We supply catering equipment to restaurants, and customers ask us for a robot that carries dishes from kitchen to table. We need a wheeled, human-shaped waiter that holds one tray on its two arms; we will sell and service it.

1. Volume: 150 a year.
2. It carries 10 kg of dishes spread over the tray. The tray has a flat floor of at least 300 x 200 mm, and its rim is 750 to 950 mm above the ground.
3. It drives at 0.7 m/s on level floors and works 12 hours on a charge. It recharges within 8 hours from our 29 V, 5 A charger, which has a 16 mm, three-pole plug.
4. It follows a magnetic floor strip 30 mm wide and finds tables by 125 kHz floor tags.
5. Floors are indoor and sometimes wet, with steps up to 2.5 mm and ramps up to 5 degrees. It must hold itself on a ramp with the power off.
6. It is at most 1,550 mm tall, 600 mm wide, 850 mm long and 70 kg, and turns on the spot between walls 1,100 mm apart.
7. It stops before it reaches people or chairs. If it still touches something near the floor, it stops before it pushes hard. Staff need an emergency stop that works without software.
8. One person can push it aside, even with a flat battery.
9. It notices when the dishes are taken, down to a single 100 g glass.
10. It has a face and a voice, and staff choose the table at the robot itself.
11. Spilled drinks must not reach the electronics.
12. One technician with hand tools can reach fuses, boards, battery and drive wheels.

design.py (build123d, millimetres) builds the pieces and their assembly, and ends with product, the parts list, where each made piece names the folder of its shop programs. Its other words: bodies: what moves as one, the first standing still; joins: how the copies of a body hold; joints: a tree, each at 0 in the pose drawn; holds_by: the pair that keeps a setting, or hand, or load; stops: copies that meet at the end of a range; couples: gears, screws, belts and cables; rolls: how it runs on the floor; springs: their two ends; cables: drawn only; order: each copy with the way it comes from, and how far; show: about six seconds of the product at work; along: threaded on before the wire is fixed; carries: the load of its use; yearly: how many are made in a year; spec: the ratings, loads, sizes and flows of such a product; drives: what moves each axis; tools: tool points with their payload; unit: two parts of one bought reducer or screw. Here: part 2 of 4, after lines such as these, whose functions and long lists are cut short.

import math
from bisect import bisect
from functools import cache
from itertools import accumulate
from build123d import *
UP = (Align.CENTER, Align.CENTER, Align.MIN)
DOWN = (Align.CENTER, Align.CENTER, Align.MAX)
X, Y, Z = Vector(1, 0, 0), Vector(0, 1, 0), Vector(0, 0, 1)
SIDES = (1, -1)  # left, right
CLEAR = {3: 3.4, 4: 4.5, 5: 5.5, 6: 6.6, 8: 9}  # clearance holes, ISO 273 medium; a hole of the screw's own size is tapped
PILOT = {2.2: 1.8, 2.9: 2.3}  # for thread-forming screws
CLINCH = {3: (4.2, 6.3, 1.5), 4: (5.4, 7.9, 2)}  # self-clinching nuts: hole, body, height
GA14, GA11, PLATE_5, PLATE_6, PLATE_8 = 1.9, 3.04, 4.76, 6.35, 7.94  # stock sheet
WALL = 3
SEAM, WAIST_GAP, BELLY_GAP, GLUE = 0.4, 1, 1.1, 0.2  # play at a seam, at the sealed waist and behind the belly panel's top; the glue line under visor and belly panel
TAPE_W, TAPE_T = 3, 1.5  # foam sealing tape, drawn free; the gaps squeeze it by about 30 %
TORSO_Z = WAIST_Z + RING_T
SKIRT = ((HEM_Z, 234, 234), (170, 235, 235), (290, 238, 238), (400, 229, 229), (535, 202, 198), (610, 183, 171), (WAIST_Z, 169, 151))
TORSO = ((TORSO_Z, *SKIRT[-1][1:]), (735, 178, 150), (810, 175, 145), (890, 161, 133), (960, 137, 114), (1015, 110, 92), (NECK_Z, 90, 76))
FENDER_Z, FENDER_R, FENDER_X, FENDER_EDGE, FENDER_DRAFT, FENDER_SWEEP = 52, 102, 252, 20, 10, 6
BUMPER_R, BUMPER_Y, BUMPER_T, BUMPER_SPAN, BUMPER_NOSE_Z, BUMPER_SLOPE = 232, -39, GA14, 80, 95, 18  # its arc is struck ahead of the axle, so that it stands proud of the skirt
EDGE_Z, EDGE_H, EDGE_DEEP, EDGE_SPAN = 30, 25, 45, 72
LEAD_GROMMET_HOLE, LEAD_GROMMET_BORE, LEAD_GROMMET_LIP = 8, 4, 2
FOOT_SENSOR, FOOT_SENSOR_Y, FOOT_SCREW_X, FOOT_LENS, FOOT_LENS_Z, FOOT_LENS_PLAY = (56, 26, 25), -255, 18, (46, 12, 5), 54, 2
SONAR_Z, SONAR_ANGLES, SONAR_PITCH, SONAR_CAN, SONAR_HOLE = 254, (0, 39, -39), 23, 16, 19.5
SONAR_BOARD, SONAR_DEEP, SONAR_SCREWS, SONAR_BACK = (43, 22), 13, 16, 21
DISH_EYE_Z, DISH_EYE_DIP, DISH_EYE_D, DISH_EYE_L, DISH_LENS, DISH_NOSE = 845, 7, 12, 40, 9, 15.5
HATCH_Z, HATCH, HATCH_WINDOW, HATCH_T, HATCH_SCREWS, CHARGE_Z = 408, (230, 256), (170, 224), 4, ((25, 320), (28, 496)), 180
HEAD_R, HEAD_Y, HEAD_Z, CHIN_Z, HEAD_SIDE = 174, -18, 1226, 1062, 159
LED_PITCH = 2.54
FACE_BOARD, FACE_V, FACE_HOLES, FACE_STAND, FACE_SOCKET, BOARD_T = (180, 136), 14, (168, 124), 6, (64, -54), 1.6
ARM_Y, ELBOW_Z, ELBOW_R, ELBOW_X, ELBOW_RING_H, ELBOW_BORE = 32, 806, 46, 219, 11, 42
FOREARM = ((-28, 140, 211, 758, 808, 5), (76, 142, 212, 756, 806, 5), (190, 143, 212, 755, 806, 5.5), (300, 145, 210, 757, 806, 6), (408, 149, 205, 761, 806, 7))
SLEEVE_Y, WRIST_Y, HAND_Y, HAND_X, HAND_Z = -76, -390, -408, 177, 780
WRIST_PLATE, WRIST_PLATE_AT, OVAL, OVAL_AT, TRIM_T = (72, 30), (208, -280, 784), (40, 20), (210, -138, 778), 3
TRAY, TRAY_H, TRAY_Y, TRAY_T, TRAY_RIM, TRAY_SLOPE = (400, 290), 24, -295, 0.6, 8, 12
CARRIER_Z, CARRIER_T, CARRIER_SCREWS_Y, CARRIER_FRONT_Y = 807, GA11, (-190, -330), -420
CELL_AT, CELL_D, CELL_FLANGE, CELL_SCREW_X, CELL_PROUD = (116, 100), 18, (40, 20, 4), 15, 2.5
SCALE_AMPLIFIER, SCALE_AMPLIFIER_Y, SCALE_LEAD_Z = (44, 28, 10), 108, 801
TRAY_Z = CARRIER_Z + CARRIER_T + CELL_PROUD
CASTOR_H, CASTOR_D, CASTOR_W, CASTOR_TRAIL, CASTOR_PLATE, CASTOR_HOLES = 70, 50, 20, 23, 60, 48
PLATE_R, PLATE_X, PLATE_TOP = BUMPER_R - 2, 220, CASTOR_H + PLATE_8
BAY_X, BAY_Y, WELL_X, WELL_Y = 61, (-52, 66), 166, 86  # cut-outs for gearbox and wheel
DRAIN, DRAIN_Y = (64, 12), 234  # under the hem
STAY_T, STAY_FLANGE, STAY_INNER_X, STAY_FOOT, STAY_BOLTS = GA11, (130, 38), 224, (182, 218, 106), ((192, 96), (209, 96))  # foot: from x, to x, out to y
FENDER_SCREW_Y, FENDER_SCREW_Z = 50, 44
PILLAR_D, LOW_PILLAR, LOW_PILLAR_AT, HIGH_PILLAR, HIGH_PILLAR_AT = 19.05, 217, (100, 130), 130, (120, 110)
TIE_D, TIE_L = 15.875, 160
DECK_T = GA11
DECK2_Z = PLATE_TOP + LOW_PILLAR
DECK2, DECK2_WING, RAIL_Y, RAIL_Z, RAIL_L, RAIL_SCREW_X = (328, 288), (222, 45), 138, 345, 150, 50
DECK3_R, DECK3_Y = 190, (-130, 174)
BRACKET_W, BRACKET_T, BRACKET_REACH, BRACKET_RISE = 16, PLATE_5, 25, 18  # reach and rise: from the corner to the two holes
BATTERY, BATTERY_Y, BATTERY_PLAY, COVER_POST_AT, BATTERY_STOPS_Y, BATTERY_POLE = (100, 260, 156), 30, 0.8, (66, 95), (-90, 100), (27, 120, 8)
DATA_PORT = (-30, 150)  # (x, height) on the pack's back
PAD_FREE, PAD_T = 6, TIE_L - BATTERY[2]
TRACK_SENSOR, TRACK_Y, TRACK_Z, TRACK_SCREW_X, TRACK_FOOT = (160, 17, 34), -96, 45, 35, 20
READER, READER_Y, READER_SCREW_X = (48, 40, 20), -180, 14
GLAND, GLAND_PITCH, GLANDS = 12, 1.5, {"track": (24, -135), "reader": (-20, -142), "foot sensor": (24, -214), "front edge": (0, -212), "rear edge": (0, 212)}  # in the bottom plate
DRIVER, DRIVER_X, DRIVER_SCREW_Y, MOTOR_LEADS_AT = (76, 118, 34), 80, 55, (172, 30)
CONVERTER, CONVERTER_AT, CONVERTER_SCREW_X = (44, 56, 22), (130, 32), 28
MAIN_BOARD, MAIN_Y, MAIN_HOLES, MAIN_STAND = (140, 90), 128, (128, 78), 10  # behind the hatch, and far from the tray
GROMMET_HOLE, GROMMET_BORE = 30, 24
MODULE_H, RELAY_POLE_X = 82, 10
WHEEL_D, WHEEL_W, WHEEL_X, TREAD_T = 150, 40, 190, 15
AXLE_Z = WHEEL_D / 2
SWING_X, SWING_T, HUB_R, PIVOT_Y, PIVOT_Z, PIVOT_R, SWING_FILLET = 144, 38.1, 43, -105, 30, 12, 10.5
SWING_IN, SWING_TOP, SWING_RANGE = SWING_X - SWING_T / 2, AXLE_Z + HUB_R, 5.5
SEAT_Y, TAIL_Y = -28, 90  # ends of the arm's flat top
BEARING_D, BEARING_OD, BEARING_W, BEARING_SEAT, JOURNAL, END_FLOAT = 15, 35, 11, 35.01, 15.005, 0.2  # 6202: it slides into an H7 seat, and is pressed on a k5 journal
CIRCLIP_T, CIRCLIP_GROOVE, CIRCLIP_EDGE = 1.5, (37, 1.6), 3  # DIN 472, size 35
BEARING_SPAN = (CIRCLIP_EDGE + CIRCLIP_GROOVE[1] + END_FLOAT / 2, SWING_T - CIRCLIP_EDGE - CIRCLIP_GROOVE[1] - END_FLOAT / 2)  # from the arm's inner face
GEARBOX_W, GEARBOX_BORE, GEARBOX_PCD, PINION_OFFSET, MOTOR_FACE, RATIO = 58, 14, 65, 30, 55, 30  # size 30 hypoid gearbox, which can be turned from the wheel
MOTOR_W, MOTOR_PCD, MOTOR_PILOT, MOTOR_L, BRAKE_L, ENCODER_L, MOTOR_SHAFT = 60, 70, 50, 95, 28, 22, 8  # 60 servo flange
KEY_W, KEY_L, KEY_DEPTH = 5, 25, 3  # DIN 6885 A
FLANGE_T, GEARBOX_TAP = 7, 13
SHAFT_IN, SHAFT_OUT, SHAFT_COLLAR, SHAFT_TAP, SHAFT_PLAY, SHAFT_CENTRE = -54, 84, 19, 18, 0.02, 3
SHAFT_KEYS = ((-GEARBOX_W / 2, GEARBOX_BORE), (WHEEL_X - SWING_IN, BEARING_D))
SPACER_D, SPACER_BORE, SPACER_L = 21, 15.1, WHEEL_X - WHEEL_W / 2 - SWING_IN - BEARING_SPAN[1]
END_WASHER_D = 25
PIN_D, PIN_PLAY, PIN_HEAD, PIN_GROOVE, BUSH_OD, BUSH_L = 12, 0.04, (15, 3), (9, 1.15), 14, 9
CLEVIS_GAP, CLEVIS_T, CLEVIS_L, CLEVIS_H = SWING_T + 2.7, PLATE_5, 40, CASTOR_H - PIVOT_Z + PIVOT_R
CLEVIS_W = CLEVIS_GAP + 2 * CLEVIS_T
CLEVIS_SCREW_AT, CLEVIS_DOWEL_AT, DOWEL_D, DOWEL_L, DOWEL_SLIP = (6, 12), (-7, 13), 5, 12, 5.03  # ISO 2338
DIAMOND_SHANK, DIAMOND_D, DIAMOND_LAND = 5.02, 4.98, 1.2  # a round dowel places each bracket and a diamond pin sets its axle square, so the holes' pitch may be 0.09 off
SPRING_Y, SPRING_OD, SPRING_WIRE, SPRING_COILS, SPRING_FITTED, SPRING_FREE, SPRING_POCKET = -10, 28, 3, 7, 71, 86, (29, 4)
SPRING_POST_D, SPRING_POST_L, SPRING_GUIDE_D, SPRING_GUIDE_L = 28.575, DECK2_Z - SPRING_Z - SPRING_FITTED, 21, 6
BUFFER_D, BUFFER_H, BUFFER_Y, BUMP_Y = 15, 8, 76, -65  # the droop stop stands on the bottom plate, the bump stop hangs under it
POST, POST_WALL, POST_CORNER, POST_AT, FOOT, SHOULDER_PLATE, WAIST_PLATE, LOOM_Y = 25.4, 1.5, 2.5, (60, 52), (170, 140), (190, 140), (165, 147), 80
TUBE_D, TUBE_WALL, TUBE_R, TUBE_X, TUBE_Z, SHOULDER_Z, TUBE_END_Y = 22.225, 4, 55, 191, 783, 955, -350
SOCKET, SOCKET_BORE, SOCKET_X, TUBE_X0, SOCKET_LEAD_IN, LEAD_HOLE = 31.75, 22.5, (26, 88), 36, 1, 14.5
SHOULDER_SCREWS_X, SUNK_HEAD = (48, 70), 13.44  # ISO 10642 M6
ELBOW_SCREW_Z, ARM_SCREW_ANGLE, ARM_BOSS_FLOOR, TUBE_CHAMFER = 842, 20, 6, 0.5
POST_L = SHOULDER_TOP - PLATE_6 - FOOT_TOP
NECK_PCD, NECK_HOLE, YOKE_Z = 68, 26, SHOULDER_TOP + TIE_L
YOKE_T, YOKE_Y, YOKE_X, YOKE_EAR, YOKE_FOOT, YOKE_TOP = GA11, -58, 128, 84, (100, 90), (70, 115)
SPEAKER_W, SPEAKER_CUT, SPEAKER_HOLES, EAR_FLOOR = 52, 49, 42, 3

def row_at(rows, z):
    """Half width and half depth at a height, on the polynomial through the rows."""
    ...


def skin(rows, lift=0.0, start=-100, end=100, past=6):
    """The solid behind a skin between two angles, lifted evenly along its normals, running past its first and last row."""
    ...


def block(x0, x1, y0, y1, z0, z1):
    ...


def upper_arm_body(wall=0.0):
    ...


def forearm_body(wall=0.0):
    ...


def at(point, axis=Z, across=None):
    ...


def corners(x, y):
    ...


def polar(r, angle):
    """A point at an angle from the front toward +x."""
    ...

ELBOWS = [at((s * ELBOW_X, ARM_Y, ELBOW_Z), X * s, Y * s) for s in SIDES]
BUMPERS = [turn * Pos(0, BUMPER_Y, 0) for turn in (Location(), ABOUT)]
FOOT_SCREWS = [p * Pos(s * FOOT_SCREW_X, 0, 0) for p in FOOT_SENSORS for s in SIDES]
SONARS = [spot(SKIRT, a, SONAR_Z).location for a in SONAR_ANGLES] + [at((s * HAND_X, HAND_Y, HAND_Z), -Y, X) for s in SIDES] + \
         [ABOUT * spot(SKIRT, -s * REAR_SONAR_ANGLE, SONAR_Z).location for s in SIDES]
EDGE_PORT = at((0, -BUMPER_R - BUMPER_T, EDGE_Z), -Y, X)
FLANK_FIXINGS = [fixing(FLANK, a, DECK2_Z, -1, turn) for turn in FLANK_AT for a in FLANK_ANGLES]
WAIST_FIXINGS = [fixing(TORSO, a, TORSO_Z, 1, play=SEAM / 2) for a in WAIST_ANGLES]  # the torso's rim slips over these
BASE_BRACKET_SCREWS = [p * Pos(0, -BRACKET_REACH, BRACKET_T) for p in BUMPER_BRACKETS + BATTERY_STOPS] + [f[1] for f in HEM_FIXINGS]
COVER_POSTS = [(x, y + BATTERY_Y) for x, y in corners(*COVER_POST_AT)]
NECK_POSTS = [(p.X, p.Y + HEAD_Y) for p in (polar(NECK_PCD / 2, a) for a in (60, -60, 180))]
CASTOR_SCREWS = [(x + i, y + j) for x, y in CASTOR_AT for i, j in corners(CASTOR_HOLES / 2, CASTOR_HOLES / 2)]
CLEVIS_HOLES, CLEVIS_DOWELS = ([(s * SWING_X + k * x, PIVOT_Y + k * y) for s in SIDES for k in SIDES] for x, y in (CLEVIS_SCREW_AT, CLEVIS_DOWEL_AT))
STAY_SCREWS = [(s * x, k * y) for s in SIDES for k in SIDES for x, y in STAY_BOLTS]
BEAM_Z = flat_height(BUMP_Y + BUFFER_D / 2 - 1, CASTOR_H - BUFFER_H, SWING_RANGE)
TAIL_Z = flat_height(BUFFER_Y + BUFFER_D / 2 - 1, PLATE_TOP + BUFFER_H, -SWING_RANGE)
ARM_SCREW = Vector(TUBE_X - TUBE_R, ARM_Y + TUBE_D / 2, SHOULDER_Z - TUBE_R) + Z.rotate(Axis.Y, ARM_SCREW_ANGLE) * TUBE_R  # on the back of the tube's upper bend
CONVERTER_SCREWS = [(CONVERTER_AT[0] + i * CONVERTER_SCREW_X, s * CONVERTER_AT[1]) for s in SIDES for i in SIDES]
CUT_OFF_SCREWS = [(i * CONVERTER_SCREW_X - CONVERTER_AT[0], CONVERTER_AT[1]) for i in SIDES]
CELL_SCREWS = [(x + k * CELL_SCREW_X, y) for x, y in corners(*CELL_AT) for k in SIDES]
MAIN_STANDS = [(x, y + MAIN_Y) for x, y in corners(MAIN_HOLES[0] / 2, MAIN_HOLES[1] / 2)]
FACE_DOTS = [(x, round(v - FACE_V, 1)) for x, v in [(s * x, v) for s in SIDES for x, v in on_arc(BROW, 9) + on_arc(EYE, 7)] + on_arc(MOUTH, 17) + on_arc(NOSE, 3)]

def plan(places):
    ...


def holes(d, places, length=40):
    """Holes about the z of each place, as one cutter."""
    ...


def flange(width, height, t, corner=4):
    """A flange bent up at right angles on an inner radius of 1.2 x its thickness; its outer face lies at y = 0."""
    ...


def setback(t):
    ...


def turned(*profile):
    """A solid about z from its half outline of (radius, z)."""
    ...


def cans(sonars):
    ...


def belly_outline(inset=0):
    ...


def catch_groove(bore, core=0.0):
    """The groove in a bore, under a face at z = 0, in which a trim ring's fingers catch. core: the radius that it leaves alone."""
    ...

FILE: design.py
# ---- Arms

@cache
def make_left_upper_arm():  # open toward the torso, it goes over the arm tube from the side, and is screwed to it at shoulder and elbow
    screw, shoulder = at((TUBE_X, ARM_Y, ELBOW_SCREW_Z), X), at(ARM_SCREW, Y)
    with BuildPart() as arm:
        add(upper_arm_body())
        add(forearm_body() & block(100, 300, SLEEVE_Y, 20, 700, 900))
        with Locations(ELBOWS[0]):
            Cylinder(ELBOW_R + 2, 24, align=DOWN)
        add(upper_arm_body(WALL), mode=Mode.SUBTRACT)
        add(forearm_body(WALL) & block(100, 300, SLEEVE_Y - 1, 16, 700, 900), mode=Mode.SUBTRACT)
        with Locations(ELBOWS[0]):  # seat of the elbow ring
            Cylinder(ELBOW_R, 16, align=DOWN)
            Cylinder(ELBOW_BORE, 14, align=DOWN, mode=Mode.SUBTRACT)
            add(catch_groove(ELBOW_BORE), mode=Mode.SUBTRACT)
        add(block(TUBE_X + 5, ELBOW_X - 15, ARM_Y - 14, ARM_Y + 14, ELBOW_SCREW_Z - 4, ELBOW_SCREW_Z + 9))  # saddle on the tube
        with Locations((TUBE_X, ARM_Y, ELBOW_SCREW_Z)):
            Cylinder(TUBE_D / 2, 60, mode=Mode.SUBTRACT)
        add(holes(CLEAR[4], [screw * Pos(0, 0, 12)], 12), mode=Mode.SUBTRACT)
        add(holes(9, [screw * Pos(0, 0, 24)], 20), mode=Mode.SUBTRACT)
        add(upper_arm_body(WALL / 2) & holes(16, [shoulder * Pos(0, 0, 25)], 50))  # boss from the back wall to the tube
        add(holes(CLEAR[4], [shoulder], 20), mode=Mode.SUBTRACT)
        add(holes(8, [shoulder * Pos(0, 0, ARM_BOSS_FLOOR + 25)], 50), mode=Mode.SUBTRACT)
        add(skin(TORSO, 1, 15, 165), mode=Mode.SUBTRACT)
    return arm.part


def make_right_upper_arm():
    with BuildPart() as arm:
        add(make_left_upper_arm())
        mirror(about=Plane.YZ, mode=Mode.REPLACE)
    return arm.part


HAND_SCREW = Pos(HAND_X, WRIST_Y + 8, FOREARM[-1][4] - 1.5)


@cache
def make_left_forearm():  # a sleeve on the arm tube
    with BuildPart() as arm:
        add(forearm_body() & block(100, 300, WRIST_Y, SLEEVE_Y - SEAM, 700, 900))
        with BuildPart(mode=Mode.SUBTRACT):  # the room, less two bulkheads and the backing of the trim
            add(forearm_body(WALL))
            for y in CARRIER_SCREWS_Y:
                add(block(TUBE_X - 16, 300, y - 7, y + 7, 700, 900), mode=Mode.SUBTRACT)
            for (length, high), (x, y, z) in ((WRIST_PLATE, WRIST_PLATE_AT), (OVAL, OVAL_AT)):
                add(block(x - 2.5, 300, y - length / 2 - 3, y + length / 2 + 3, 700, 900), mode=Mode.SUBTRACT)
        for y in CARRIER_SCREWS_Y:
            with Locations((TUBE_X, y, CARRIER_Z)):
                Cylinder(6.5, 3.5, align=DOWN)
                Cylinder(CLEAR[4] / 2, 20, align=DOWN, mode=Mode.SUBTRACT)
        add(holes(TUBE_D + 0.3, [at((TUBE_X, -200, TUBE_Z), Y)], 310), mode=Mode.SUBTRACT)
        with BuildSketch(Plane(WRIST_PLATE_AT, Y, X)):
            RectangleRounded(WRIST_PLATE[0] + 0.6, WRIST_PLATE[1] + 0.6, 8.3)
        with BuildSketch(Plane(OVAL_AT, Y, X)):
            SlotOverall(OVAL[0] + 0.6, OVAL[1] + 0.6)
        extrude(amount=6, mode=Mode.SUBTRACT)
        add(holes(3.2, [HAND_SCREW], 8), mode=Mode.SUBTRACT)
        add(holes(6.5, [HAND_SCREW * Pos(0, 0, 2)], 4), mode=Mode.SUBTRACT)
        add(skin(TORSO, 1, 15, 165), mode=Mode.SUBTRACT)
    return arm.part


def make_right_forearm():
    with BuildPart() as arm:
        add(make_left_forearm())
        mirror(about=Plane.YZ, mode=Mode.REPLACE)
    return arm.part


def sonar_seat():
    """The skirt's inside behind a sonar, in that sonar's frame."""
    r = row_at(SKIRT, SONAR_Z)[0]
    return holes(2 * (r - WALL), [at((0, 0, -r), Y, -Z)], 60)


@cache
def make_left_hand():  # caps the forearm and holds its sonar
    with BuildPart() as hand:
        add(forearm_body() & block(100, 300, HAND_Y - 1, WRIST_Y - SEAM, 700, 900))
        fillet(hand.faces().sort_by(Axis.Y)[0].edges(), 3)
        add(forearm_body(WALL) & (SONARS[3] * sonar_seat()), mode=Mode.SUBTRACT)
        for z0, z1 in ((HAND_Z + 13, 900), (700, HAND_Z - 13)):  # tongues in the forearm
            add(forearm_body(WALL / 2) & block(HAND_X - 14, HAND_X + 14, HAND_Y + 2, WRIST_Y - SEAM, z0, z1))
            add(forearm_body(WALL + 0.15) & block(HAND_X - 12, HAND_X + 12, WRIST_Y - 2, WRIST_Y + 15, max(z0, HAND_Z - 15.6), z1))
        add(holes(SONAR_HOLE, cans(SONARS[3:4]), 12), mode=Mode.SUBTRACT)
        add(holes(PILOT[2.9], [HAND_SCREW], 26), mode=Mode.SUBTRACT)
    return hand.part


def make_right_hand():
    with BuildPart() as hand:
        add(make_left_hand())
        mirror(about=Plane.YZ, mode=Mode.REPLACE)
    return hand.part


@cache
def make_sonar_holder():
    with BuildPart() as holder:
        with BuildSketch():
            RectangleRounded(SONAR_BOARD[0] + 3, SONAR_BOARD[1] + 2, 5)
        extrude(amount=-SONAR_DEEP)
        add(sonar_seat(), mode=Mode.INTERSECT)
        with GridLocations(SONAR_PITCH, 0, 2, 1):
            Cylinder(SONAR_HOLE / 2 - 0.15, SONAR_DEEP, align=DOWN)
            Cylinder(SONAR_CAN / 2 + 0.15, SONAR_DEEP, align=DOWN, mode=Mode.SUBTRACT)
        add(holes(PILOT[2.2], [Pos(0, s * SONAR_SCREWS / 2, -SONAR_DEEP) for s in SIDES], 14), mode=Mode.SUBTRACT)
    return holder.part


@cache
def make_wrist_plate():
    with BuildPart() as plate:
        with BuildSketch():
            RectangleRounded(*WRIST_PLATE, 8)
        extrude(amount=TRIM_T)
    return plate.part


@cache
def make_forearm_oval():
    with BuildPart() as oval:
        with BuildSketch():
            SlotOverall(*OVAL)
        extrude(amount=TRIM_T)
    return oval.part


def make_tray_carrier():  # from the tray's middle; five tabs stand round the tray's rim
    back, (x, y) = setback(CARRIER_T), (v / 2 + 1 + CARRIER_T for v in TRAY)
    with BuildPart() as carrier:
        with BuildSketch() as plate:
            with Locations((0, y - back)):
                RectangleRounded(2 * (x - back), y - back + TRAY_Y - CARRIER_FRONT_Y, 16, align=(Align.CENTER, Align.MAX))
            Rectangle(20, y - back, align=(Align.CENTER, Align.MAX))
            with GridLocations(166, 0, 2, 1):
                RectangleRounded(126, 150, 20, mode=Mode.SUBTRACT)
            with Locations(*[(s * TUBE_X, v - TRAY_Y) for s in SIDES for v in CARRIER_SCREWS_Y]):
                Circle(CLEAR[4] / 2, mode=Mode.SUBTRACT)
            add(round_holes((CELL_D + 0.5, corners(*CELL_AT)), (CLEAR[3], CELL_SCREWS)), mode=Mode.SUBTRACT)
        extrude(amount=CARRIER_T)
        with Locations(Pos(120, y, 0), Pos(-120, y, 0), Location((0, -y, 0), (0, 0, 180)), *[Location((s * x, 40, 0), (0, 0, -90 * s)) for s in SIDES]):
            add(flange(20, TRAY_Z - CARRIER_Z + TRAY_H + 1, CARRIER_T, 6))
    return carrier.part


# ---- Chassis and frame

def round_holes(*groups):
    """A sketch of holes from (diameter, places)."""
    with BuildSketch() as drilled:
        for d, places in groups:
            with Locations(*places):
                Circle(d / 2)
    return drilled.sketch


def make_bottom_plate():
    with BuildPart() as plate:
        with BuildSketch() as outline:
            with Locations(*plan(BUMPERS)):
                Circle(PLATE_R)
            Rectangle(2 * PLATE_X, 4 * PLATE_R, mode=Mode.INTERSECT)
            for s in SIDES:
                Polygon(*[(s * x, y) for x, y in ((BAY_X, BAY_Y[0]), (WELL_X, BAY_Y[0]), (WELL_X, -WELL_Y), (PLATE_R, -WELL_Y), (PLATE_R, WELL_Y),
                                                  (WELL_X, WELL_Y), (WELL_X, BAY_Y[1]), (BAY_X, BAY_Y[1]))[::s]], align=None, mode=Mode.SUBTRACT)
            fillet(outline.vertices().filter_by_position(Axis.Y, -2 * WELL_Y, 2 * WELL_Y), 6)
            with GridLocations(0, 2 * DRAIN_Y, 1, 2):
                SlotOverall(*DRAIN, mode=Mode.SUBTRACT)
            add(round_holes((CLEAR[8], corners(*LOW_PILLAR_AT)), (CLEAR[6], COVER_POSTS + CLEVIS_HOLES), (GLAND, GLANDS.values()),
                            (6, CASTOR_SCREWS + STAY_SCREWS), (DOWEL_D, CLEVIS_DOWELS),
                            (4, plan(BASE_BRACKET_SCREWS + FOOT_SCREWS) + [p for s in SIDES for p in ((s * SWING_X, BUFFER_Y), (s * SWING_X, BUMP_Y), (s * READER_SCREW_X, READER_Y),
                                                                                        (s * TRACK_SCREW_X, TRACK_Y + TRACK_FOOT))])), mode=Mode.SUBTRACT)
        extrude(amount=PLATE_8)
    return plate.part


@cache
def make_left_fender_stay():  # drawn with its flange up; it hangs under the bottom plate, bridges the wheel's well and takes the fender's knocks
    face, (start, end, out) = Location((FENDER_X, 0, 0), (0, 0, -90 - FENDER_SWEEP)) * Pos(0, -WALL, 0), STAY_FOOT
    with BuildPart() as stay:
        with BuildSketch() as outline:
            side = [(STAY_INNER_X, WELL_Y - 18), (STAY_INNER_X - 18, WELL_Y), (start, WELL_Y), (start, out), (end, out), (end, WELL_Y + 7), (FENDER_X, WELL_Y - 6)]
            Polygon(*side[::-1], *[(x, -y) for x, y in side], align=None)
            fillet(outline.vertices().filter_by_position(Axis.X, start, STAY_INNER_X), 4)
            with Locations(face * Pos(0, -setback(STAY_T), 0)):
                Rectangle(3 * WELL_Y, 40, align=(Align.CENTER, Align.MIN), mode=Mode.SUBTRACT)
            add(round_holes((CLEAR[6], STAY_SCREWS[:4])), mode=Mode.SUBTRACT)
        extrude(amount=STAY_T)
        with Locations(face):
            add(flange(*STAY_FLANGE, STAY_T, 8))
        add(holes(CLINCH[4][0], [face * at((k * FENDER_SCREW_Y, 0, CASTOR_H - FENDER_SCREW_Z), Y) for k in SIDES], 10), mode=Mode.SUBTRACT)
    return stay.part


def make_right_fender_stay():
    with BuildPart() as stay:
        add(make_left_fender_stay())
        mirror(about=Plane.YZ, mode=Mode.REPLACE)
    return stay.part


def make_second_deck():  # its back flange carries the rail toward the hatch
    root = RAIL_Y - setback(DECK_T)
    with BuildPart() as deck:
        with BuildSketch() as outline:
            x, y, (tip, half) = DECK2[0] / 2, DECK2[1] / 2, DECK2_WING
            right = [(x, -y), (x, -half - 60), (tip, -half), (tip, half), (x, half + 60), (x, y)]
            Polygon(*right, *[(-u, -v) for u, v in right], align=None)
            fillet(outline.vertices(), 12)
            with Locations((0, root)):
                Rectangle(RAIL_L + 10, 20, align=(Align.CENTER, Align.MIN), mode=Mode.SUBTRACT)
            with Locations(*[(s * (RAIL_L / 2 + 7), y) for s in SIDES]):  # bend reliefs
                SlotOverall(2 * (y - root + 5), 4, rotation=90, mode=Mode.SUBTRACT)
            add(round_holes((CLEAR[8], corners(*LOW_PILLAR_AT) + corners(*HIGH_PILLAR_AT) + [(s * SWING_X, SPRING_Y) for s in SIDES]),
                            (GROMMET_HOLE, [(s * MOTOR_LEADS_AT[0], MOTOR_LEADS_AT[1]) for s in SIDES]),
                            (CLINCH[4][0], corners(DRIVER_X, DRIVER_SCREW_Y) + plan(f[1] for f in FLANK_FIXINGS))), mode=Mode.SUBTRACT)
        extrude(amount=DECK_T)
        with Locations((0, RAIL_Y, 0)):
            add(flange(RAIL_L + 10, RAIL_Z - DECK2_Z + 22, DECK_T, 8))
        add(holes(CLINCH[4][0], [at((s * RAIL_SCREW_X, RAIL_Y, RAIL_Z - DECK2_Z), Y) for s in SIDES], 10), mode=Mode.SUBTRACT)
    return deck.part


def make_third_deck():
    with BuildPart() as deck:
        with BuildSketch() as outline:
            Circle(DECK3_R)
            with Locations((0, sum(DECK3_Y) / 2)):
                Rectangle(2 * DECK3_R + 2, DECK3_Y[1] - DECK3_Y[0], mode=Mode.INTERSECT)
            add(round_holes((CLEAR[8], corners(*HIGH_PILLAR_AT)), (CLINCH[4][0], CONVERTER_SCREWS + CUT_OFF_SCREWS), (3, MAIN_STANDS)), mode=Mode.SUBTRACT)
        extrude(amount=DECK_T)
    return deck.part


def pillar(d, length, thread, depth):
    """Bar, faced to length and tapped at both ends."""
    with BuildPart() as bar:
        Cylinder(d / 2, length, align=UP)
        chamfer(bar.edges().filter_by(GeomType.CIRCLE), 0.5)
        add(holes(thread, [Pos(0, 0, 0), Pos(0, 0, length)], 2 * depth), mode=Mode.SUBTRACT)
    return bar.part


PILLAR_TAP, TIE_TAP = 22, 18


@cache
def make_lower_pillar():
    return pillar(PILLAR_D, LOW_PILLAR, 8, PILLAR_TAP)


@cache
def make_upper_pillar():
    return pillar(PILLAR_D, HIGH_PILLAR, 8, PILLAR_TAP)


@cache
def make_tie_post():  # under the battery cover, and in the neck
    return pillar(TIE_D, TIE_L, 6, TIE_TAP)


@cache
def make_angle_bracket():  # for the skins, the bumpers and round the battery
    with BuildPart() as bracket:
        with BuildSketch() as foot:
            with Locations((0, -setback(BRACKET_T))):
                Rectangle(BRACKET_W, BRACKET_REACH + BRACKET_W / 2 - setback(BRACKET_T), align=(Align.CENTER, Align.MAX))
            fillet(foot.vertices().group_by(Axis.Y)[0], 4)
            with Locations((0, -BRACKET_REACH)):
                Circle(CLEAR[4] / 2, mode=Mode.SUBTRACT)
        extrude(amount=BRACKET_T)
        add(flange(BRACKET_W, BRACKET_RISE + BRACKET_W / 2, BRACKET_T))
        add(holes(4, [at((0, 0, BRACKET_RISE), Y)], 10), mode=Mode.SUBTRACT)
    return bracket.part


def make_battery_pad():  # self-adhesive foam, drawn free; the cover squeezes it by a third
    with BuildPart() as pad:
        with BuildSketch():
            RectangleRounded(BATTERY[0] - 2, BATTERY[1] - 2, 6)
        extrude(amount=PAD_FREE)
    return pad.part


def make_battery_cover():  # waisted to clear the motors; it presses the pack onto its pad
    with BuildPart() as cover:
        with BuildSketch() as outline:
            Rectangle(BATTERY[0] + 8, 2 * COVER_POST_AT[1])
            with GridLocations(0, 2 * COVER_POST_AT[1], 1, 2):
                Rectangle(2 * COVER_POST_AT[0] + 24, 28)
            fillet(outline.vertices(), 6)
            add(round_holes((CLEAR[6], corners(*COVER_POST_AT))), mode=Mode.SUBTRACT)
        extrude(amount=DECK_T)
    return cover.part


def make_track_bracket():  # its slots set the sensor's height over the strip
    with BuildPart() as bracket:
        with BuildSketch() as foot:
            with Locations((0, -setback(GA14))):
                Rectangle(2 * TRACK_SCREW_X + 24, TRACK_FOOT + 10 - setback(GA14), align=(Align.CENTER, Align.MAX))
            fillet(foot.vertices().group_by(Axis.Y)[0], 4)
            add(round_holes((CLEAR[4], [(s * TRACK_SCREW_X, -TRACK_FOOT) for s in SIDES])), mode=Mode.SUBTRACT)
        extrude(amount=GA14)
        add(flange(2 * TRACK_SCREW_X + 24, CASTOR_H - TRACK_Z + 15, GA14))
        with BuildSketch(Plane.XZ):
            with Locations(*[(s * TRACK_SCREW_X, CASTOR_H - TRACK_Z) for s in SIDES]):
                SlotCenterToCenter(12, CLEAR[4], rotation=90)
        extrude(amount=GA14, mode=Mode.SUBTRACT)
    return bracket.part


def make_frame_foot():
    with BuildPart() as foot:
        with BuildSketch():
            RectangleRounded(*FOOT, 10)
            for s in SIDES:
                SlotCenterPoint((0, 0), (s * HIGH_PILLAR_AT[0], HIGH_PILLAR_AT[1]), 30)
            add(round_holes((CLEAR[8], corners(*HIGH_PILLAR_AT)), (50, [(0, 0)]), (6.6, corners(*POST_AT))), mode=Mode.SUBTRACT)  # the small ones vent the posts
        extrude(amount=PLATE_5)
    return foot.part


def square_tube(length):
    with BuildPart() as tube:
        with BuildSketch():
            RectangleRounded(POST, POST, POST_CORNER)
            RectangleRounded(POST - 2 * POST_WALL, POST - 2 * POST_WALL, POST_CORNER - POST_WALL, mode=Mode.SUBTRACT)
        extrude(amount=length)
    return tube.part


@cache
def make_frame_post():
    return square_tube(POST_L)


@cache
def make_shoulder_socket():  # the arm tube slides in to the bore's floor; two sunk screws draw it up, and leave its inside free for the lead
    length, floor, r = SOCKET_X[1] - SOCKET_X[0], TUBE_X0 - SOCKET_X[0], SOCKET_BORE / 2
    with BuildPart() as socket:
        Box(SOCKET, SOCKET, length, align=UP)
        add(turned((0, 0), (LEAD_HOLE / 2, 0), (LEAD_HOLE / 2, floor), (r, floor), (r, length - SOCKET_LEAD_IN), (r + SOCKET_LEAD_IN, length), (0, length)), mode=Mode.SUBTRACT)
        with Locations(*[at((SOCKET / 2, 0, x - SOCKET_X[0]), X) for x in SHOULDER_SCREWS_X]):
            CounterSinkHole(CLEAR[6] / 2, SUNK_HEAD / 2, SOCKET / 2, 90)
    return socket.part


def make_waist_plate():  # its rim centres the skirt
    with BuildPart() as plate:
        with BuildSketch():
            Ellipse(*WAIST_PLATE)
            with Locations(*corners(POST_AT[0] + 0.15, POST_AT[1] + 0.15)):  # the posts are welded against the inner edges
                RectangleRounded(POST + 0.3, POST + 0.3, POST_CORNER, mode=Mode.SUBTRACT)
            add(round_holes((GROMMET_HOLE, [(0, s * LOOM_Y) for s in SIDES]), (CLINCH[4][0], plan(f[1] for f in WAIST_FIXINGS))), mode=Mode.SUBTRACT)
        extrude(amount=DECK_T)
    return plate.part


def make_shoulder_plate():
    with BuildPart() as plate:
        with BuildSketch():
            RectangleRounded(*SHOULDER_PLATE, 14)
            add(round_holes((CLEAR[6], NECK_POSTS), (NECK_HOLE, [(0, HEAD_Y)])), mode=Mode.SUBTRACT)
        extrude(amount=PLATE_6)
    return plate.part


def arm_tube_holes(side):
    """Tapped holes, each in one wall: (thread, places)."""
    return [(6, [Pos(side * x, ARM_Y, SHOULDER_Z + TUBE_D / 2) for x in SHOULDER_SCREWS_X]),
            (4, [at((side * ARM_SCREW.X, ARM_SCREW.Y, ARM_SCREW.Z), Y), at((side * (TUBE_X + TUBE_D / 2), ARM_Y, ELBOW_SCREW_Z), X * side)] +
             [Pos(side * TUBE_X, y, TUBE_Z + TUBE_D / 2) for y in CARRIER_SCREWS_Y])]


def arm_tube(side):
    start = (side * TUBE_X0, ARM_Y, SHOULDER_Z)
    with BuildPart() as tube:
        with BuildLine() as path:
            FilletPolyline(start, (side * TUBE_X, ARM_Y, SHOULDER_Z), (side * TUBE_X, ARM_Y, TUBE_Z), (side * TUBE_X, TUBE_END_Y, TUBE_Z), radius=TUBE_R)
        with BuildSketch(Plane(origin=start, z_dir=X)):
            Circle(TUBE_D / 2)
            Circle(TUBE_D / 2 - TUBE_WALL, mode=Mode.SUBTRACT)
        sweep(path=path.line)
        chamfer([face.outer_wire().edge() for face in tube.faces().filter_by(GeomType.PLANE)], TUBE_CHAMFER)
        for d, places in arm_tube_holes(side):
            add(holes(d, places, 14), mode=Mode.SUBTRACT)
    return tube.part


def make_left_arm_tube():
    return arm_tube(1)


def make_right_arm_tube():
    return arm_tube(-1)


def make_head_yoke():  # from the head's middle; it carries face and ears, and is the dark ground behind the visor
    back, foot, y = setback(YOKE_T), YOKE_Z - HEAD_Z, YOKE_Y - HEAD_Y
    with BuildPart() as yoke:
        with BuildSketch(Plane.XZ.offset(-y)):
            right = [(YOKE_FOOT[0] / 2, foot + back), (YOKE_X - back - 8, -YOKE_EAR / 2 - 20), (YOKE_X - back, -YOKE_EAR / 2), (YOKE_X - back, YOKE_EAR / 2),
                     (YOKE_X - back - 8, YOKE_EAR / 2 + 20), YOKE_TOP]
            Polygon(*right, *[(-x, z) for x, z in right[::-1]], align=None)
            add(round_holes((CLINCH[3][0], [(x, v + FACE_V) for x, v in corners(FACE_HOLES[0] / 2, FACE_HOLES[1] / 2)]), (GROMMET_HOLE, [(FACE_SOCKET[0], FACE_SOCKET[1] + FACE_V)])), mode=Mode.SUBTRACT)
        extrude(amount=-YOKE_T)
        with Locations(at((0, y, foot), Y, X)):
            add(flange(*YOKE_FOOT, YOKE_T, 25))
        with Locations(*[at((s * YOKE_X, y, 0), Y, Z * s) for s in SIDES]):
            add(flange(YOKE_EAR, 36 - y, YOKE_T, 12))
        add(holes(CLEAR[6], [Pos(u, v - HEAD_Y, foot) for u, v in NECK_POSTS], 10), mode=Mode.SUBTRACT)
        add(holes(NECK_HOLE, [Pos(0, 0, foot)], 10), mode=Mode.SUBTRACT)
        add(holes(SPEAKER_CUT, [at((s * YOKE_X, 0, 0), X) for s in SIDES], 10), mode=Mode.SUBTRACT)
        add(holes(CLINCH[3][0], [at((s * YOKE_X, u, v), X) for s in SIDES for u, v in corners(SPEAKER_HOLES / 2, SPEAKER_HOLES / 2)], 10), mode=Mode.SUBTRACT)
    return yoke.part


def make_face_board():
    with BuildPart() as board:
        with BuildSketch():
            RectangleRounded(*FACE_BOARD, 4)
            add(round_holes((3.2, corners(FACE_HOLES[0] / 2, FACE_HOLES[1] / 2)), (0.9, [(x, y + s * LED_PITCH / 2) for x, y in FACE_DOTS for s in SIDES])), mode=Mode.SUBTRACT)
        extrude(amount=BOARD_T)
    return board.part


def make_main_board():
    with BuildPart() as board:
        with BuildSketch():
            RectangleRounded(*MAIN_BOARD, 4)
            add(round_holes((3.2, corners(MAIN_HOLES[0] / 2, MAIN_HOLES[1] / 2))), mode=Mode.SUBTRACT)
        extrude(amount=BOARD_T)
    return board.part


# ---- Drive

GEARBOX_HOLES = corners(*[GEARBOX_PCD / math.sqrt(8)] * 2)
MOTOR_HOLES = corners(*[MOTOR_PCD / math.sqrt(8)] * 2)


def swing_outline():
    """Seen along the axle: pivot eye, the beam that rises to the bump stop, the hub with the spring's seat, and the tail that lands on the droop stop."""
    pivot, beam = Vector(PIVOT_Y, PIVOT_Z - AXLE_Z), BEAM_Z - AXLE_Z
    taper = math.degrees(math.acos((HUB_R - PIVOT_R) / pivot.length))
    upper, lower = (pivot.normalized().rotate(Axis.Z, s * taper) for s in (-1, 1))  # normals of the tangents from eye to hub
    with BuildSketch() as outline:
        Polygon(pivot + lower * PIVOT_R, lower * HUB_R, upper * HUB_R, pivot + upper * PIVOT_R, align=None)
        with Locations((0, beam)):
            Rectangle(-2 * PIVOT_Y, 2 * HUB_R, align=(Align.MAX, Align.MIN), mode=Mode.SUBTRACT)
        Circle(HUB_R)
        with Locations(pivot):
            Circle(PIVOT_R)
        with Locations((SEAT_Y, HUB_R)):
            Rectangle(TAIL_Y - SEAT_Y, SWING_TOP - TAIL_Z, align=(Align.MIN, Align.MAX))
        fillet([v for v in outline.vertices() if v.X < HUB_R and beam - 1 < v.Y < HUB_R - 1], SWING_FILLET)
        fillet([v for v in outline.vertices() if v.X > HUB_R or v.Y > HUB_R - 1 and v.X < -1], 2)
    return outline.sketch


@cache
def make_swing_arm():  # about the axle, which is its z; the same piece serves both sides
    with BuildPart() as arm:
        extrude(swing_outline(), SWING_T / 2, both=True)
        add(holes(BEARING_SEAT, [Pos()], 50), mode=Mode.SUBTRACT)
        add(holes(BUSH_OD, [Pos(PIVOT_Y, PIVOT_Z - AXLE_Z)], 50), mode=Mode.SUBTRACT)  # H7 for the bushes
        chamfer([e for e in arm.edges().filter_by(GeomType.CIRCLE) if e.is_closed], 0.5)
        add(holes(CIRCLIP_GROOVE[0], [Pos(0, 0, s * (SWING_T / 2 - CIRCLIP_EDGE - CIRCLIP_GROOVE[1] / 2)) for s in SIDES], CIRCLIP_GROOVE[1]), mode=Mode.SUBTRACT)
        add(holes(CLEAR[6], [Pos(*p) for p in GEARBOX_HOLES], 50), mode=Mode.SUBTRACT)
        add(holes(SPRING_POCKET[0], [at((SPRING_Y, HUB_R, 0), Y)], 2 * SPRING_POCKET[1]), mode=Mode.SUBTRACT)
    return arm.part


@cache
def make_wheel_washer():  # spans the wheel's bore
    with BuildPart() as washer:
        with BuildSketch():
            Circle(END_WASHER_D / 2)
            Circle(CLEAR[6] / 2, mode=Mode.SUBTRACT)
        extrude(amount=PLATE_5)
    return washer.part


@cache
def make_wheel_shaft():
    r, plug, collar, seat, (start, end) = JOURNAL / 2, (GEARBOX_BORE - SHAFT_PLAY) / 2, SHAFT_COLLAR / 2, (BEARING_D - SHAFT_PLAY) / 2, BEARING_SPAN
    with BuildPart() as shaft:
        add(turned((0, SHAFT_IN + SHAFT_CENTRE / 2), (SHAFT_CENTRE / 2, SHAFT_IN), (plug - 0.5, SHAFT_IN), (plug, SHAFT_IN + 0.5), (plug, start - 1), (r, start),
                   (r, start + BEARING_W), (collar, start + BEARING_W), (collar, end - BEARING_W), (r, end - BEARING_W), (r, end), (seat, end + 1),
                   (seat, SHAFT_OUT - 0.5), (seat - 0.5, SHAFT_OUT), (0, SHAFT_OUT)))
        for z, d in SHAFT_KEYS:
            with BuildSketch(Plane((d / 2 - KEY_DEPTH, 0, z), Z, X)):
                SlotOverall(KEY_L, KEY_W)
            extrude(amount=KEY_W, mode=Mode.SUBTRACT)
        add(holes(6, [Pos(0, 0, SHAFT_OUT)], 2 * SHAFT_TAP), mode=Mode.SUBTRACT)
    return shaft.part


@cache
def make_wheel_spacer():
    return turned((SPACER_BORE / 2, 0), (SPACER_D / 2, 0), (SPACER_D / 2, SPACER_L), (SPACER_BORE / 2, SPACER_L))


@cache
def make_pivot_bracket():  # drawn with its cheeks up; it hangs under the bottom plate
    with BuildPart() as clevis:
        with BuildSketch():
            Rectangle(CLEVIS_W - 2 * setback(CLEVIS_T), CLEVIS_L)
            add(round_holes(*[(d, [(k * x, -k * y) for k in SIDES]) for d, (x, y) in ((6, CLEVIS_SCREW_AT), (DOWEL_SLIP, CLEVIS_DOWEL_AT))]), mode=Mode.SUBTRACT)
        extrude(amount=CLEVIS_T)
        with Locations(*[Location((s * CLEVIS_W / 2, 0, 0), (0, 0, -90 * s)) for s in SIDES]):
            add(flange(CLEVIS_L, CLEVIS_H, CLEVIS_T, 12))
        add(holes(PIN_D, [at((0, 0, CASTOR_H - PIVOT_Z), X)], 60), mode=Mode.SUBTRACT)  # reamed in line after bending
    return clevis.part


PIN_CLIP = -CLEVIS_W - 0.6
PIN_END = PIN_CLIP - PIN_GROOVE[1] - 2.5

@cache
def make_pivot_pin():
    r, (head, high), (groove, wide) = (PIN_D - PIN_PLAY) / 2, PIN_HEAD, PIN_GROOVE
    return turned((0, high), (head / 2, high), (head / 2, 0), (r, 0), (r, PIN_CLIP), (groove / 2, PIN_CLIP), (groove / 2, PIN_CLIP - wide), (r, PIN_CLIP - wide),
                  (r, PIN_END + 0.8), (r - 0.8, PIN_END), (0, PIN_END))


@cache
def make_spring_post():  # from the spring's seat; its spigot centres the spring
    r, guide = SPRING_POST_D / 2, SPRING_GUIDE_D / 2
    with BuildPart() as post:
        add(turned((0, -SPRING_GUIDE_L), (guide - 1, -SPRING_GUIDE_L), (guide, 1 - SPRING_GUIDE_L), (guide, 0), (r, 0), (r, SPRING_POST_L - 0.5), (r - 0.5, SPRING_POST_L), (0, SPRING_POST_L)))
        add(holes(8, [Pos(0, 0, SPRING_POST_L)], 2 * PILLAR_TAP), mode=Mode.SUBTRACT)
    return post.part


@cache
def make_suspension_spring():  # 7.5 N/mm, 113 N as fitted: with its own weight a wheel bears 150 N, and 6 N more or less for each millimetre of the floor
    r = SPRING_OD / 2
    return turned((r - SPRING_WIRE, 0), (r, 0), (r, SPRING_FITTED), (r - SPRING_WIRE, SPRING_FITTED))


# ---- Bought parts

@cache
def sleeve(bore, d, z0, z1):
    return turned((bore / 2, z0), (d / 2, z0), (d / 2, z1), (bore / 2, z1))


def socket_screw(d, length, head, key, depth):
    tip = min(0.12 * d, 0.6)
    with BuildPart() as screw:
        add(turned((0, -length), (d / 2 - tip, -length), (d / 2, tip - length), (d / 2, 0), *head, (0, head[-1][1])))
        with BuildSketch(Plane.XY.offset(head[-1][1])):
            RegularPolygon(key / 2, 6, major_radius=False)
        extrude(amount=-depth, mode=Mode.SUBTRACT)
    return screw.part


@cache
def cap_screw(d, length):  # ISO 4762
    r, key = {3: (2.75, 2.5), 4: (3.5, 3), 5: (4.25, 4), 6: (5, 5), 8: (6.5, 6)}[d]
    return socket_screw(d, length, ((r, 0), (r, 0.9 * d), (0.9 * r, d)), key, 0.55 * d)


@cache
def button_screw(d, length):  # ISO 7380
    r, high, key = {3: (2.85, 1.65, 2), 4: (3.8, 2.2, 2.5), 6: (5.25, 3.3, 4)}[d]
    return socket_screw(d, length, ((r, 0), (r, 0.15 * high), (0.9 * r, 0.4 * high), (0.72 * r, 0.72 * high), (0.46 * r, high)), key, 0.6 * high)


@cache
def flanged_screw():  # ISO 7380-2, M4 x 10
    return socket_screw(4, 10, ((4.7, 0), (4.7, 0.8), (3.5, 0.8), (2.9, 1.6), (1.8, 2.2)), 2.5, 1.3)


@cache
def sunk_screw(d, length):  # ISO 10642
    with BuildPart() as screw:
        add(turned((0, -length), (d / 2 - 0.6, -length), (d / 2, 0.6 - length), (d / 2, (d - SUNK_HEAD) / 2), (SUNK_HEAD / 2, 0), (0, 0)))
        with BuildSketch():
            RegularPolygon(2, 6, major_radius=False)
        extrude(amount=-2.6, mode=Mode.SUBTRACT)
    return screw.part


@cache
def dowel():  # ISO 2338
    r = DOWEL_D / 2
    return turned((0, 0), (r - 0.5, 0), (r, 0.5), (r, DOWEL_L - 0.5), (r - 0.5, DOWEL_L), (0, DOWEL_L))


@cache
def diamond_pin():  # its two lands lie on x, square to the line to the round dowel
    r, head = DIAMOND_SHANK / 2, DIAMOND_D / 2
    with BuildPart() as pin:
        add(turned((0, 0), (r - 0.5, 0), (r, 0.5), (r, PLATE_8), (head, PLATE_8), (head, DOWEL_L - 0.5), (head - 0.5, DOWEL_L), (0, DOWEL_L)))
        with BuildSketch(Plane.XY.offset(PLATE_8)):
            Circle(DOWEL_D)
            tip = head + DIAMOND_LAND * 0.8
            Polygon((tip, 0), (0, 0.58 * tip), (-tip, 0), (0, -0.58 * tip), align=None, mode=Mode.SUBTRACT)
        extrude(amount=DOWEL_L, mode=Mode.SUBTRACT)
    return pin.part


@cache
def circlip():  # DIN 472; it presses on the groove's floor
    r = CIRCLIP_GROOVE[0] / 2
    with BuildPart() as ring:
        with BuildSketch():
            Circle(r)
            with Locations((0, -0.7)):
                Circle(r - 2.7, mode=Mode.SUBTRACT)
            with Locations((0, 2.9 - r)):  # lugs
                Rectangle(16, 5)
            Circle(r, mode=Mode.INTERSECT)
            Rectangle(6.8, r, align=(Align.CENTER, Align.MAX), mode=Mode.SUBTRACT)
            add(round_holes((2.5, [(s * 5.8, 4 - r) for s in SIDES])), mode=Mode.SUBTRACT)
        extrude(amount=CIRCLIP_T)
    return ring.part


@cache
def tapping_screw(d, length):
    r, high = 0.95 * d, 0.83 * d
    with BuildPart() as screw:
        add(turned((0, -length), (0.1 * d, -length), (d / 2, 0.8 * d - length), (d / 2, 0), (r, 0), (r, 0.58 * high), (0.65 * r, high), (0, high)))
        with BuildSketch(Plane.XY.offset(high)):
            Rectangle(d, 0.22 * d)
            Rectangle(0.22 * d, d)
        extrude(amount=-0.5 * high, mode=Mode.SUBTRACT)
    return screw.part


def hexagon(flats, bore, z0, z1):
    with BuildPart() as nut:
        with BuildSketch(Plane.XY.offset(z0)):
            RegularPolygon(flats / 2, 6, major_radius=False)
            Circle(bore / 2, mode=Mode.SUBTRACT)
        extrude(amount=z1 - z0)
    return nut.part


@cache
def standoff(length):
    with BuildPart() as post:
        add(hexagon(5.5, 3, 0, length))
        Cylinder(1.5, 7, align=UP, rotation=(180, 0, 0))
        Cylinder(1.5, max(length - 6, 1), align=UP)
        split(bisect_by=Plane.XY.offset(-6))
    return post.part


@cache
def e_clip():  # DIN 6799, size 9
    with BuildPart() as clip:
        add(sleeve(PIN_GROOVE[0], 18.5, 0, 1.1))
        with BuildSketch():
            Polygon((0, -3.8), (3, -3.8), (10, -5.2), (10, 5.2), (3, 3.8), (0, 3.8), align=None)
        extrude(amount=2, mode=Mode.SUBTRACT)
    return clip.part


@cache
def parallel_key():
    with BuildPart() as key:
        with BuildSketch():
            SlotOverall(KEY_L, KEY_W)
        extrude(amount=KEY_W)
    return key.part


def keyed_bore(d, width, depth, length):
    with BuildPart() as bore:
        Cylinder(d / 2, length)
        Box(d / 2 + depth, width, length, align=(Align.MIN, Align.CENTER, Align.CENTER))
    return bore.part


@cache
def wheel_centre():
    rim, half = WHEEL_D / 2 - TREAD_T, WHEEL_W / 2
    with BuildPart() as centre:
        add(turned((0, -half), (16, -half), (18, -5), (rim - 7, -5), (rim - 5, -half), (rim, -half), (rim, half), (rim - 5, half), (rim - 7, 5), (18, 5), (16, half), (0, half)))
        add(keyed_bore(BEARING_D + 0.03, KEY_W + 0.03, 2.3, 50), mode=Mode.SUBTRACT)
        with PolarLocations(36, 6):
            Cylinder(10, 20, mode=Mode.SUBTRACT)
    return centre.part


@cache
def wheel_tread():
    with BuildPart() as tread:
        add(sleeve(WHEEL_D - 2 * TREAD_T, WHEEL_D, -WHEEL_W / 2, WHEEL_W / 2))
        fillet(tread.edges().filter_by(GeomType.CIRCLE).group_by(SortBy.RADIUS)[-1], 7)
    return tread.part


@cache
def gearbox_case():  # about its output; the pinion stands upright behind it
    half = GEARBOX_W / 2
    with BuildPart() as case:
        with BuildSketch(Plane.YZ):
            with Locations((6, 0)):
                RectangleRounded(92, 80, 14)
        extrude(amount=half, both=True)
        with Locations((0, PINION_OFFSET, 36)):
            Cylinder(22, MOTOR_FACE - 40, align=UP)
        with BuildSketch(Plane((0, PINION_OFFSET, MOTOR_FACE))):
            RectangleRounded(MOTOR_W, MOTOR_W, 4)
            add(round_holes((5, MOTOR_HOLES)), mode=Mode.SUBTRACT)
        extrude(amount=-8)
        add(holes(72, [at((0, 0, 0), X)], 27), mode=Mode.SUBTRACT)
        add(holes(25.1, [at((0, 0, 0), X)], 60), mode=Mode.SUBTRACT)
        add(holes(29, [at((s * half, 0, 0), X) for s in SIDES], 3), mode=Mode.SUBTRACT)
        add(holes(6, [at((s * half, u, v), X) for s in SIDES for u, v in GEARBOX_HOLES], 2 * GEARBOX_TAP), mode=Mode.SUBTRACT)
        with Locations((0, PINION_OFFSET, 0)):
            add(turned((0, 0), (6.85, 0), (6.85, MOTOR_FACE - 27.1), (9.05, MOTOR_FACE - 27.1), (9.05, MOTOR_FACE - 3.5), (MOTOR_PILOT / 2 + 0.03, MOTOR_FACE - 3.5),
                       (MOTOR_PILOT / 2 + 0.03, MOTOR_FACE), (0, MOTOR_FACE)), mode=Mode.SUBTRACT)
    return case.part


@cache
def gearbox_wheel():  # crown wheel on the hollow output shaft
    with BuildPart() as wheel:
        Cylinder(12.5, GEARBOX_W - 3)
        add(sleeve(25, 70, 7, 13))
        add(keyed_bore(GEARBOX_BORE, KEY_W + 0.03, 2.3, 60), mode=Mode.SUBTRACT)
    return wheel.part


@cache
def gearbox_pinion():  # from the motor's face
    with BuildPart() as pinion:
        add(turned((0, -52), (6.8, -52), (6.8, -27), (9, -27), (9, -3.2), (0, -3.2)))
        add(keyed_bore(MOTOR_SHAFT, 3, 1.4, 50), mode=Mode.SUBTRACT)
    return pinion.part


@cache
def motor_case():
    with BuildPart() as case:
        with BuildSketch():
            RectangleRounded(MOTOR_W, MOTOR_W, 4)
            add(round_holes((CLEAR[5], MOTOR_HOLES)), mode=Mode.SUBTRACT)
        extrude(amount=FLANGE_T)
        with BuildSketch(Plane.XY.offset(FLANGE_T)):
            Rectangle(MOTOR_W, MOTOR_W)
            Rectangle(MOTOR_W, MOTOR_W, rotation=45, mode=Mode.INTERSECT)
        extrude(amount=MOTOR_L - FLANGE_T)
        Cylinder(MOTOR_PILOT / 2, 3, align=DOWN)
        add(turned((0, -3), (4.05, -3), (4.05, 12), (26, 12), (26, MOTOR_L - 12), (4.05, MOTOR_L - 12), (4.05, MOTOR_L), (0, MOTOR_L)), mode=Mode.SUBTRACT)
    return case.part


@cache
def motor_rotor():
    r, tail = MOTOR_SHAFT / 2, MOTOR_L + BRAKE_L + 14
    with BuildPart() as rotor:
        add(turned((0, -25), (r, -25), (r, 12.2), (6, 12.2), (6, 22), (15, 22), (15, MOTOR_L - 22), (6, MOTOR_L - 22), (6, MOTOR_L - 12.2), (r, MOTOR_L - 12.2), (r, tail), (0, tail)))
        add(block(0, r + 1.2, -1.5, 1.5, -23, -7))  # key
    return rotor.part


@cache
def castor_plate():
    with BuildPart() as plate:
        with BuildSketch():
            RectangleRounded(CASTOR_PLATE, CASTOR_PLATE, 5)
            add(round_holes((6.2, corners(CASTOR_HOLES / 2, CASTOR_HOLES / 2))), mode=Mode.SUBTRACT)
        extrude(amount=-2)
        add(turned((0, -2), (14.4, -2), (18.4, -5.9), (4, -5.9), (4, -12.1), (5.8, -12.1), (3.6, -14), (0, -14)))  # upper race and king pin
    return plate.part


@cache
def castor_fork():  # the wheel trails at -x
    axle = (-CASTOR_TRAIL, CASTOR_D / 2 - CASTOR_H)
    with BuildPart() as fork:
        with BuildSketch(Plane.YZ):
            with Locations((0, -10 - CASTOR_H)):
                RectangleRounded(29, 2 * CASTOR_H, 5)
                RectangleRounded(25, 2 * CASTOR_H - 4, 3, mode=Mode.SUBTRACT)
        extrude(amount=CASTOR_D, both=True)
        with BuildSketch(Plane.XZ):
            Polygon((20, -10), (-20, -10), (axle[0] - 7.8, axle[1]), (axle[0] + 5.5, axle[1] - 5.5), (20, -18), align=None)
            with Locations(axle):
                Circle(7.8)
        extrude(amount=CASTOR_D, both=True, mode=Mode.INTERSECT)
        add(turned((0, -10), (20, -10), (18.4, -6), (0, -6)))  # lower race
        Cylinder(4.1, 40, mode=Mode.SUBTRACT)
        with Locations(at((axle[0], 0, axle[1]), Y)):  # axle bolt
            Cylinder(3, 38.6)
            for z in (14.5, -18.4):
                add(hexagon(9.6, 5, z, z + 3.9))
    return fork.part


@cache
def castor_wheel():
    r, half = CASTOR_D / 2, CASTOR_W / 2
    side = [(3.1, 12.3), (7.4, 12.3), (7.4, 4), (16.5, 4), (16.5, half - 0.6), (19, half), (r, half)]
    with BuildPart() as wheel:
        with Locations(at((-CASTOR_TRAIL, 0, r - CASTOR_H), Y)):
            add(turned(*side, *[(u, -v) for u, v in side[::-1]]))
        fillet(wheel.edges().filter_by(GeomType.CIRCLE).group_by(SortBy.RADIUS)[-1], 3.2)
    return wheel.part


def battery():
    with BuildPart() as pack:
        with BuildSketch():
            RectangleRounded(*BATTERY[:2], 2)
        extrude(amount=BATTERY[2])
        with Locations(*[(s * BATTERY_POLE[0], BATTERY_POLE[1], BATTERY[2]) for s in SIDES]):  # shrouded poles
            Cylinder(7, BATTERY_POLE[2], align=UP)
        with Locations(at((0, BATTERY[1] / 2, CHARGE_Z - PLATE_TOP - PAD_T), Y)):  # charge port
            Box(20, 12, 6, align=UP)
        with Locations(at((DATA_PORT[0], BATTERY[1] / 2, DATA_PORT[1] - PLATE_TOP - PAD_T), Y)):
            Cylinder(6, 4, align=UP)
    return pack.part


@cache
def servo_driver():  # terminals along its +x side, cooling ribs on top
    with BuildPart() as driver:
        with BuildSketch():
            RectangleRounded(*DRIVER[:2], 3)
            add(round_holes((CLEAR[4], [(0, s * DRIVER_SCREW_Y) for s in SIDES])), mode=Mode.SUBTRACT)
        extrude(amount=3)
        Box(DRIVER[0] - 10, DRIVER[1] - 20, DRIVER[2], align=UP)
        add(block(DRIVER[0] / 2 - 6, DRIVER[0] / 2, -46, 46, 14, DRIVER[2] - 2))
        with Locations((6, 0, DRIVER[2])):  # cooling ribs
            with GridLocations(6, 0, 8, 1):
                Box(3, 60, 10, mode=Mode.SUBTRACT)
    return driver.part


@cache
def converter():
    with BuildPart() as case:
        with BuildSketch():
            RectangleRounded(2 * CONVERTER_SCREW_X + 12, 14, 3)
            add(round_holes((CLEAR[4], [(s * CONVERTER_SCREW_X, 0) for s in SIDES])), mode=Mode.SUBTRACT)
        extrude(amount=3)
        Box(*CONVERTER, align=UP)
        with Locations((0, 0, CONVERTER[2])):
            with GridLocations(6, 0, 6, 1):
                Box(3, 30, 8, mode=Mode.SUBTRACT)
    return case.part


def din_rail():  # EN 60715, 35 x 7.5; along x, standing on z = 0
    half = [(13.5, 0), (13.5, 6.5), (17.5, 6.5), (17.5, 7.5), (12.5, 7.5), (12.5, 1)]
    with BuildPart() as rail:
        with BuildSketch(Plane.YZ):
            Polygon(*half, *[(-u, v) for u, v in half[::-1]], align=None)
        extrude(amount=RAIL_L / 2, both=True)
        add(holes(CLEAR[4], [Pos(s * RAIL_SCREW_X, 0, 0) for s in SIDES], 4), mode=Mode.SUBTRACT)
    return rail.part


def rail_module(width, nose, lever=False):
    half = [(17.5, 7.5), (17.5, 6.5), (16.8, 6.5), (16.8, 5.8), (18, 4), (MODULE_H / 2, 4), (MODULE_H / 2, 49), (22.5, 49), (22.5, 49 + nose)]
    with BuildPart() as module:
        with BuildSketch(Plane.YZ):
            Polygon(*half, *[(-u, v) for u, v in half[::-1]], align=None)
        extrude(amount=width / 2 - 0.2, both=True)
        add(holes(7, [Pos(0, s * 32, 49) for s in SIDES], 8), mode=Mode.SUBTRACT)  # terminal screws
        if lever:
            add(block(-6, 6, 2, 10, 48 + nose, 54 + nose))
    return module.part


def track_sensor():  # its back lies on y = 0
    with BuildPart() as sensor:
        Box(*TRACK_SENSOR, align=(Align.CENTER, Align.MAX, Align.CENTER))
        chamfer(sensor.edges().filter_by(Axis.Y), 3)
        add(holes(4, [at((s * TRACK_SCREW_X, 0, 0), Y) for s in SIDES], 20), mode=Mode.SUBTRACT)
    return sensor.part


def tag_reader():
    with BuildPart() as reader:
        with BuildSketch():
            RectangleRounded(*READER[:2], 3)
            add(round_holes((CLEAR[4], [(s * READER_SCREW_X, 0) for s in SIDES])), mode=Mode.SUBTRACT)
        extrude(amount=-READER[2])
    return reader.part


@cache
def foot_sensor():  # it hangs from z = 0 and looks along -y
    with BuildPart() as sensor:
        with BuildSketch():
            RectangleRounded(*FOOT_SENSOR[:2], 3)
            add(round_holes((CLEAR[4], [(s * FOOT_SCREW_X, 0) for s in SIDES])), mode=Mode.SUBTRACT)
        extrude(amount=-FOOT_SENSOR[2])
        with BuildSketch(Plane.XZ.offset(FOOT_SENSOR[1] / 2)):
            with Locations((0, FOOT_LENS_Z - CASTOR_H)):
                RectangleRounded(*FOOT_LENS[:2], FOOT_LENS_PLAY)
        extrude(amount=FOOT_LENS[2])
    return sensor.part


@cache
def load_cell():  # its flange lies under z = 0, and its body stands in the carrier's hole
    with BuildPart() as cell:
        with BuildSketch():
            RectangleRounded(*CELL_FLANGE[:2], 5)
            add(round_holes((3, [(s * CELL_SCREW_X, 0) for s in SIDES])), mode=Mode.SUBTRACT)
        extrude(amount=-CELL_FLANGE[2])
        top = CARRIER_T + CELL_PROUD
        add(turned((0, 0), (CELL_D / 2, 0), (CELL_D / 2, top - 2), (CELL_D / 2 - 0.5, top - 1.5), (6, top - 1.5), (6, top - 0.5), (5.5, top), (0, top)))
    return cell.part


def scale_amplifier():
    with BuildPart() as case:
        with BuildSketch():
            RectangleRounded(*SCALE_AMPLIFIER[:2], 3)
        extrude(amount=-SCALE_AMPLIFIER[2])
    return case.part


@cache
def sonar_board():
    with BuildPart() as board:
        with BuildSketch(Plane.XY.offset(-SONAR_DEEP)):
            RectangleRounded(*SONAR_BOARD, 4)
            add(round_holes((2.4, [(0, s * SONAR_SCREWS / 2) for s in SIDES])), mode=Mode.SUBTRACT)
        extrude(amount=-BOARD_T)
        add(block(-6, 6, -2.8, 2.8, -SONAR_BACK, -SONAR_DEEP - 1))  # keyed socket
    return board.part


@cache
def sonar_can():
    r = SONAR_CAN / 2
    return turned((0, -SONAR_DEEP), (r, -SONAR_DEEP), (r, -1), (r - 1.5, -1), (r - 1.5, -2.5), (3, -2.5), (2, -1.5), (0, -1.5))


def eye(d, length, bezel):
    """A barrel sensor with a bezel and a sunk lens."""
    return turned((0, -length), (d / 2, -length), (d / 2, 0), (bezel / 2, 0), (bezel / 2 - 0.6, 1.5), (d / 2 - 1.5, 1.5), (d / 2 - 1.5, 0.8), (0, 0.8))


def dish_eye():
    return turned((0, -DISH_EYE_L), (DISH_EYE_D / 2, -DISH_EYE_L), (DISH_EYE_D / 2, 1), (DISH_LENS / 2, 1), (DISH_LENS / 2, 0.5), (0, 0.5))


@cache
def safety_edge():  # a hollow rubber section with a contact strip in its nose, and a resistor across the strip's far end
    with BuildPart() as edge:
        with BuildSketch(Plane(polar(BUMPER_R + BUMPER_T, -EDGE_SPAN) + Z * EDGE_Z, polar(1, -EDGE_SPAN), polar(1, -EDGE_SPAN - 90))) as profile:
            Rectangle(EDGE_DEEP, EDGE_H, align=(Align.MIN, Align.CENTER))
            fillet(profile.vertices().group_by(Axis.X)[-1], 10)
        revolve(axis=Axis.Z, revolution_arc=2 * EDGE_SPAN)
        add(holes(LEAD_GROMMET_HOLE + 3 * LEAD_GROMMET_LIP, [EDGE_PORT], 3 * LEAD_GROMMET_LIP), mode=Mode.SUBTRACT)  # the lead's outlet, over its grommet
    return edge.part


@cache
def waist_seal():
    a, b = SKIRT[-1][1:]
    with BuildPart() as tape:
        with BuildSketch():
            Ellipse(a, b)
            Ellipse(a - TAPE_W, b - TAPE_W, mode=Mode.SUBTRACT)
        extrude(amount=TAPE_T)
    return tape.part


def belly_seal():  # behind the panel's top and sides; the pocket stays open at its two feet, and drains
    with BuildPart() as tape:
        extrude(belly_outline(0.5) - belly_outline(0.5 + TAPE_W), 200, -Y)
        add(skin(TORSO, BELLY_GAP, -75, 75, 12) & block(-200, 200, -300, 0, TORSO_Z + 2 * TAPE_T, 900), mode=Mode.INTERSECT)
        add(skin(TORSO, BELLY_GAP - TAPE_T, -70, 70, 12), mode=Mode.SUBTRACT)
    return tape.part
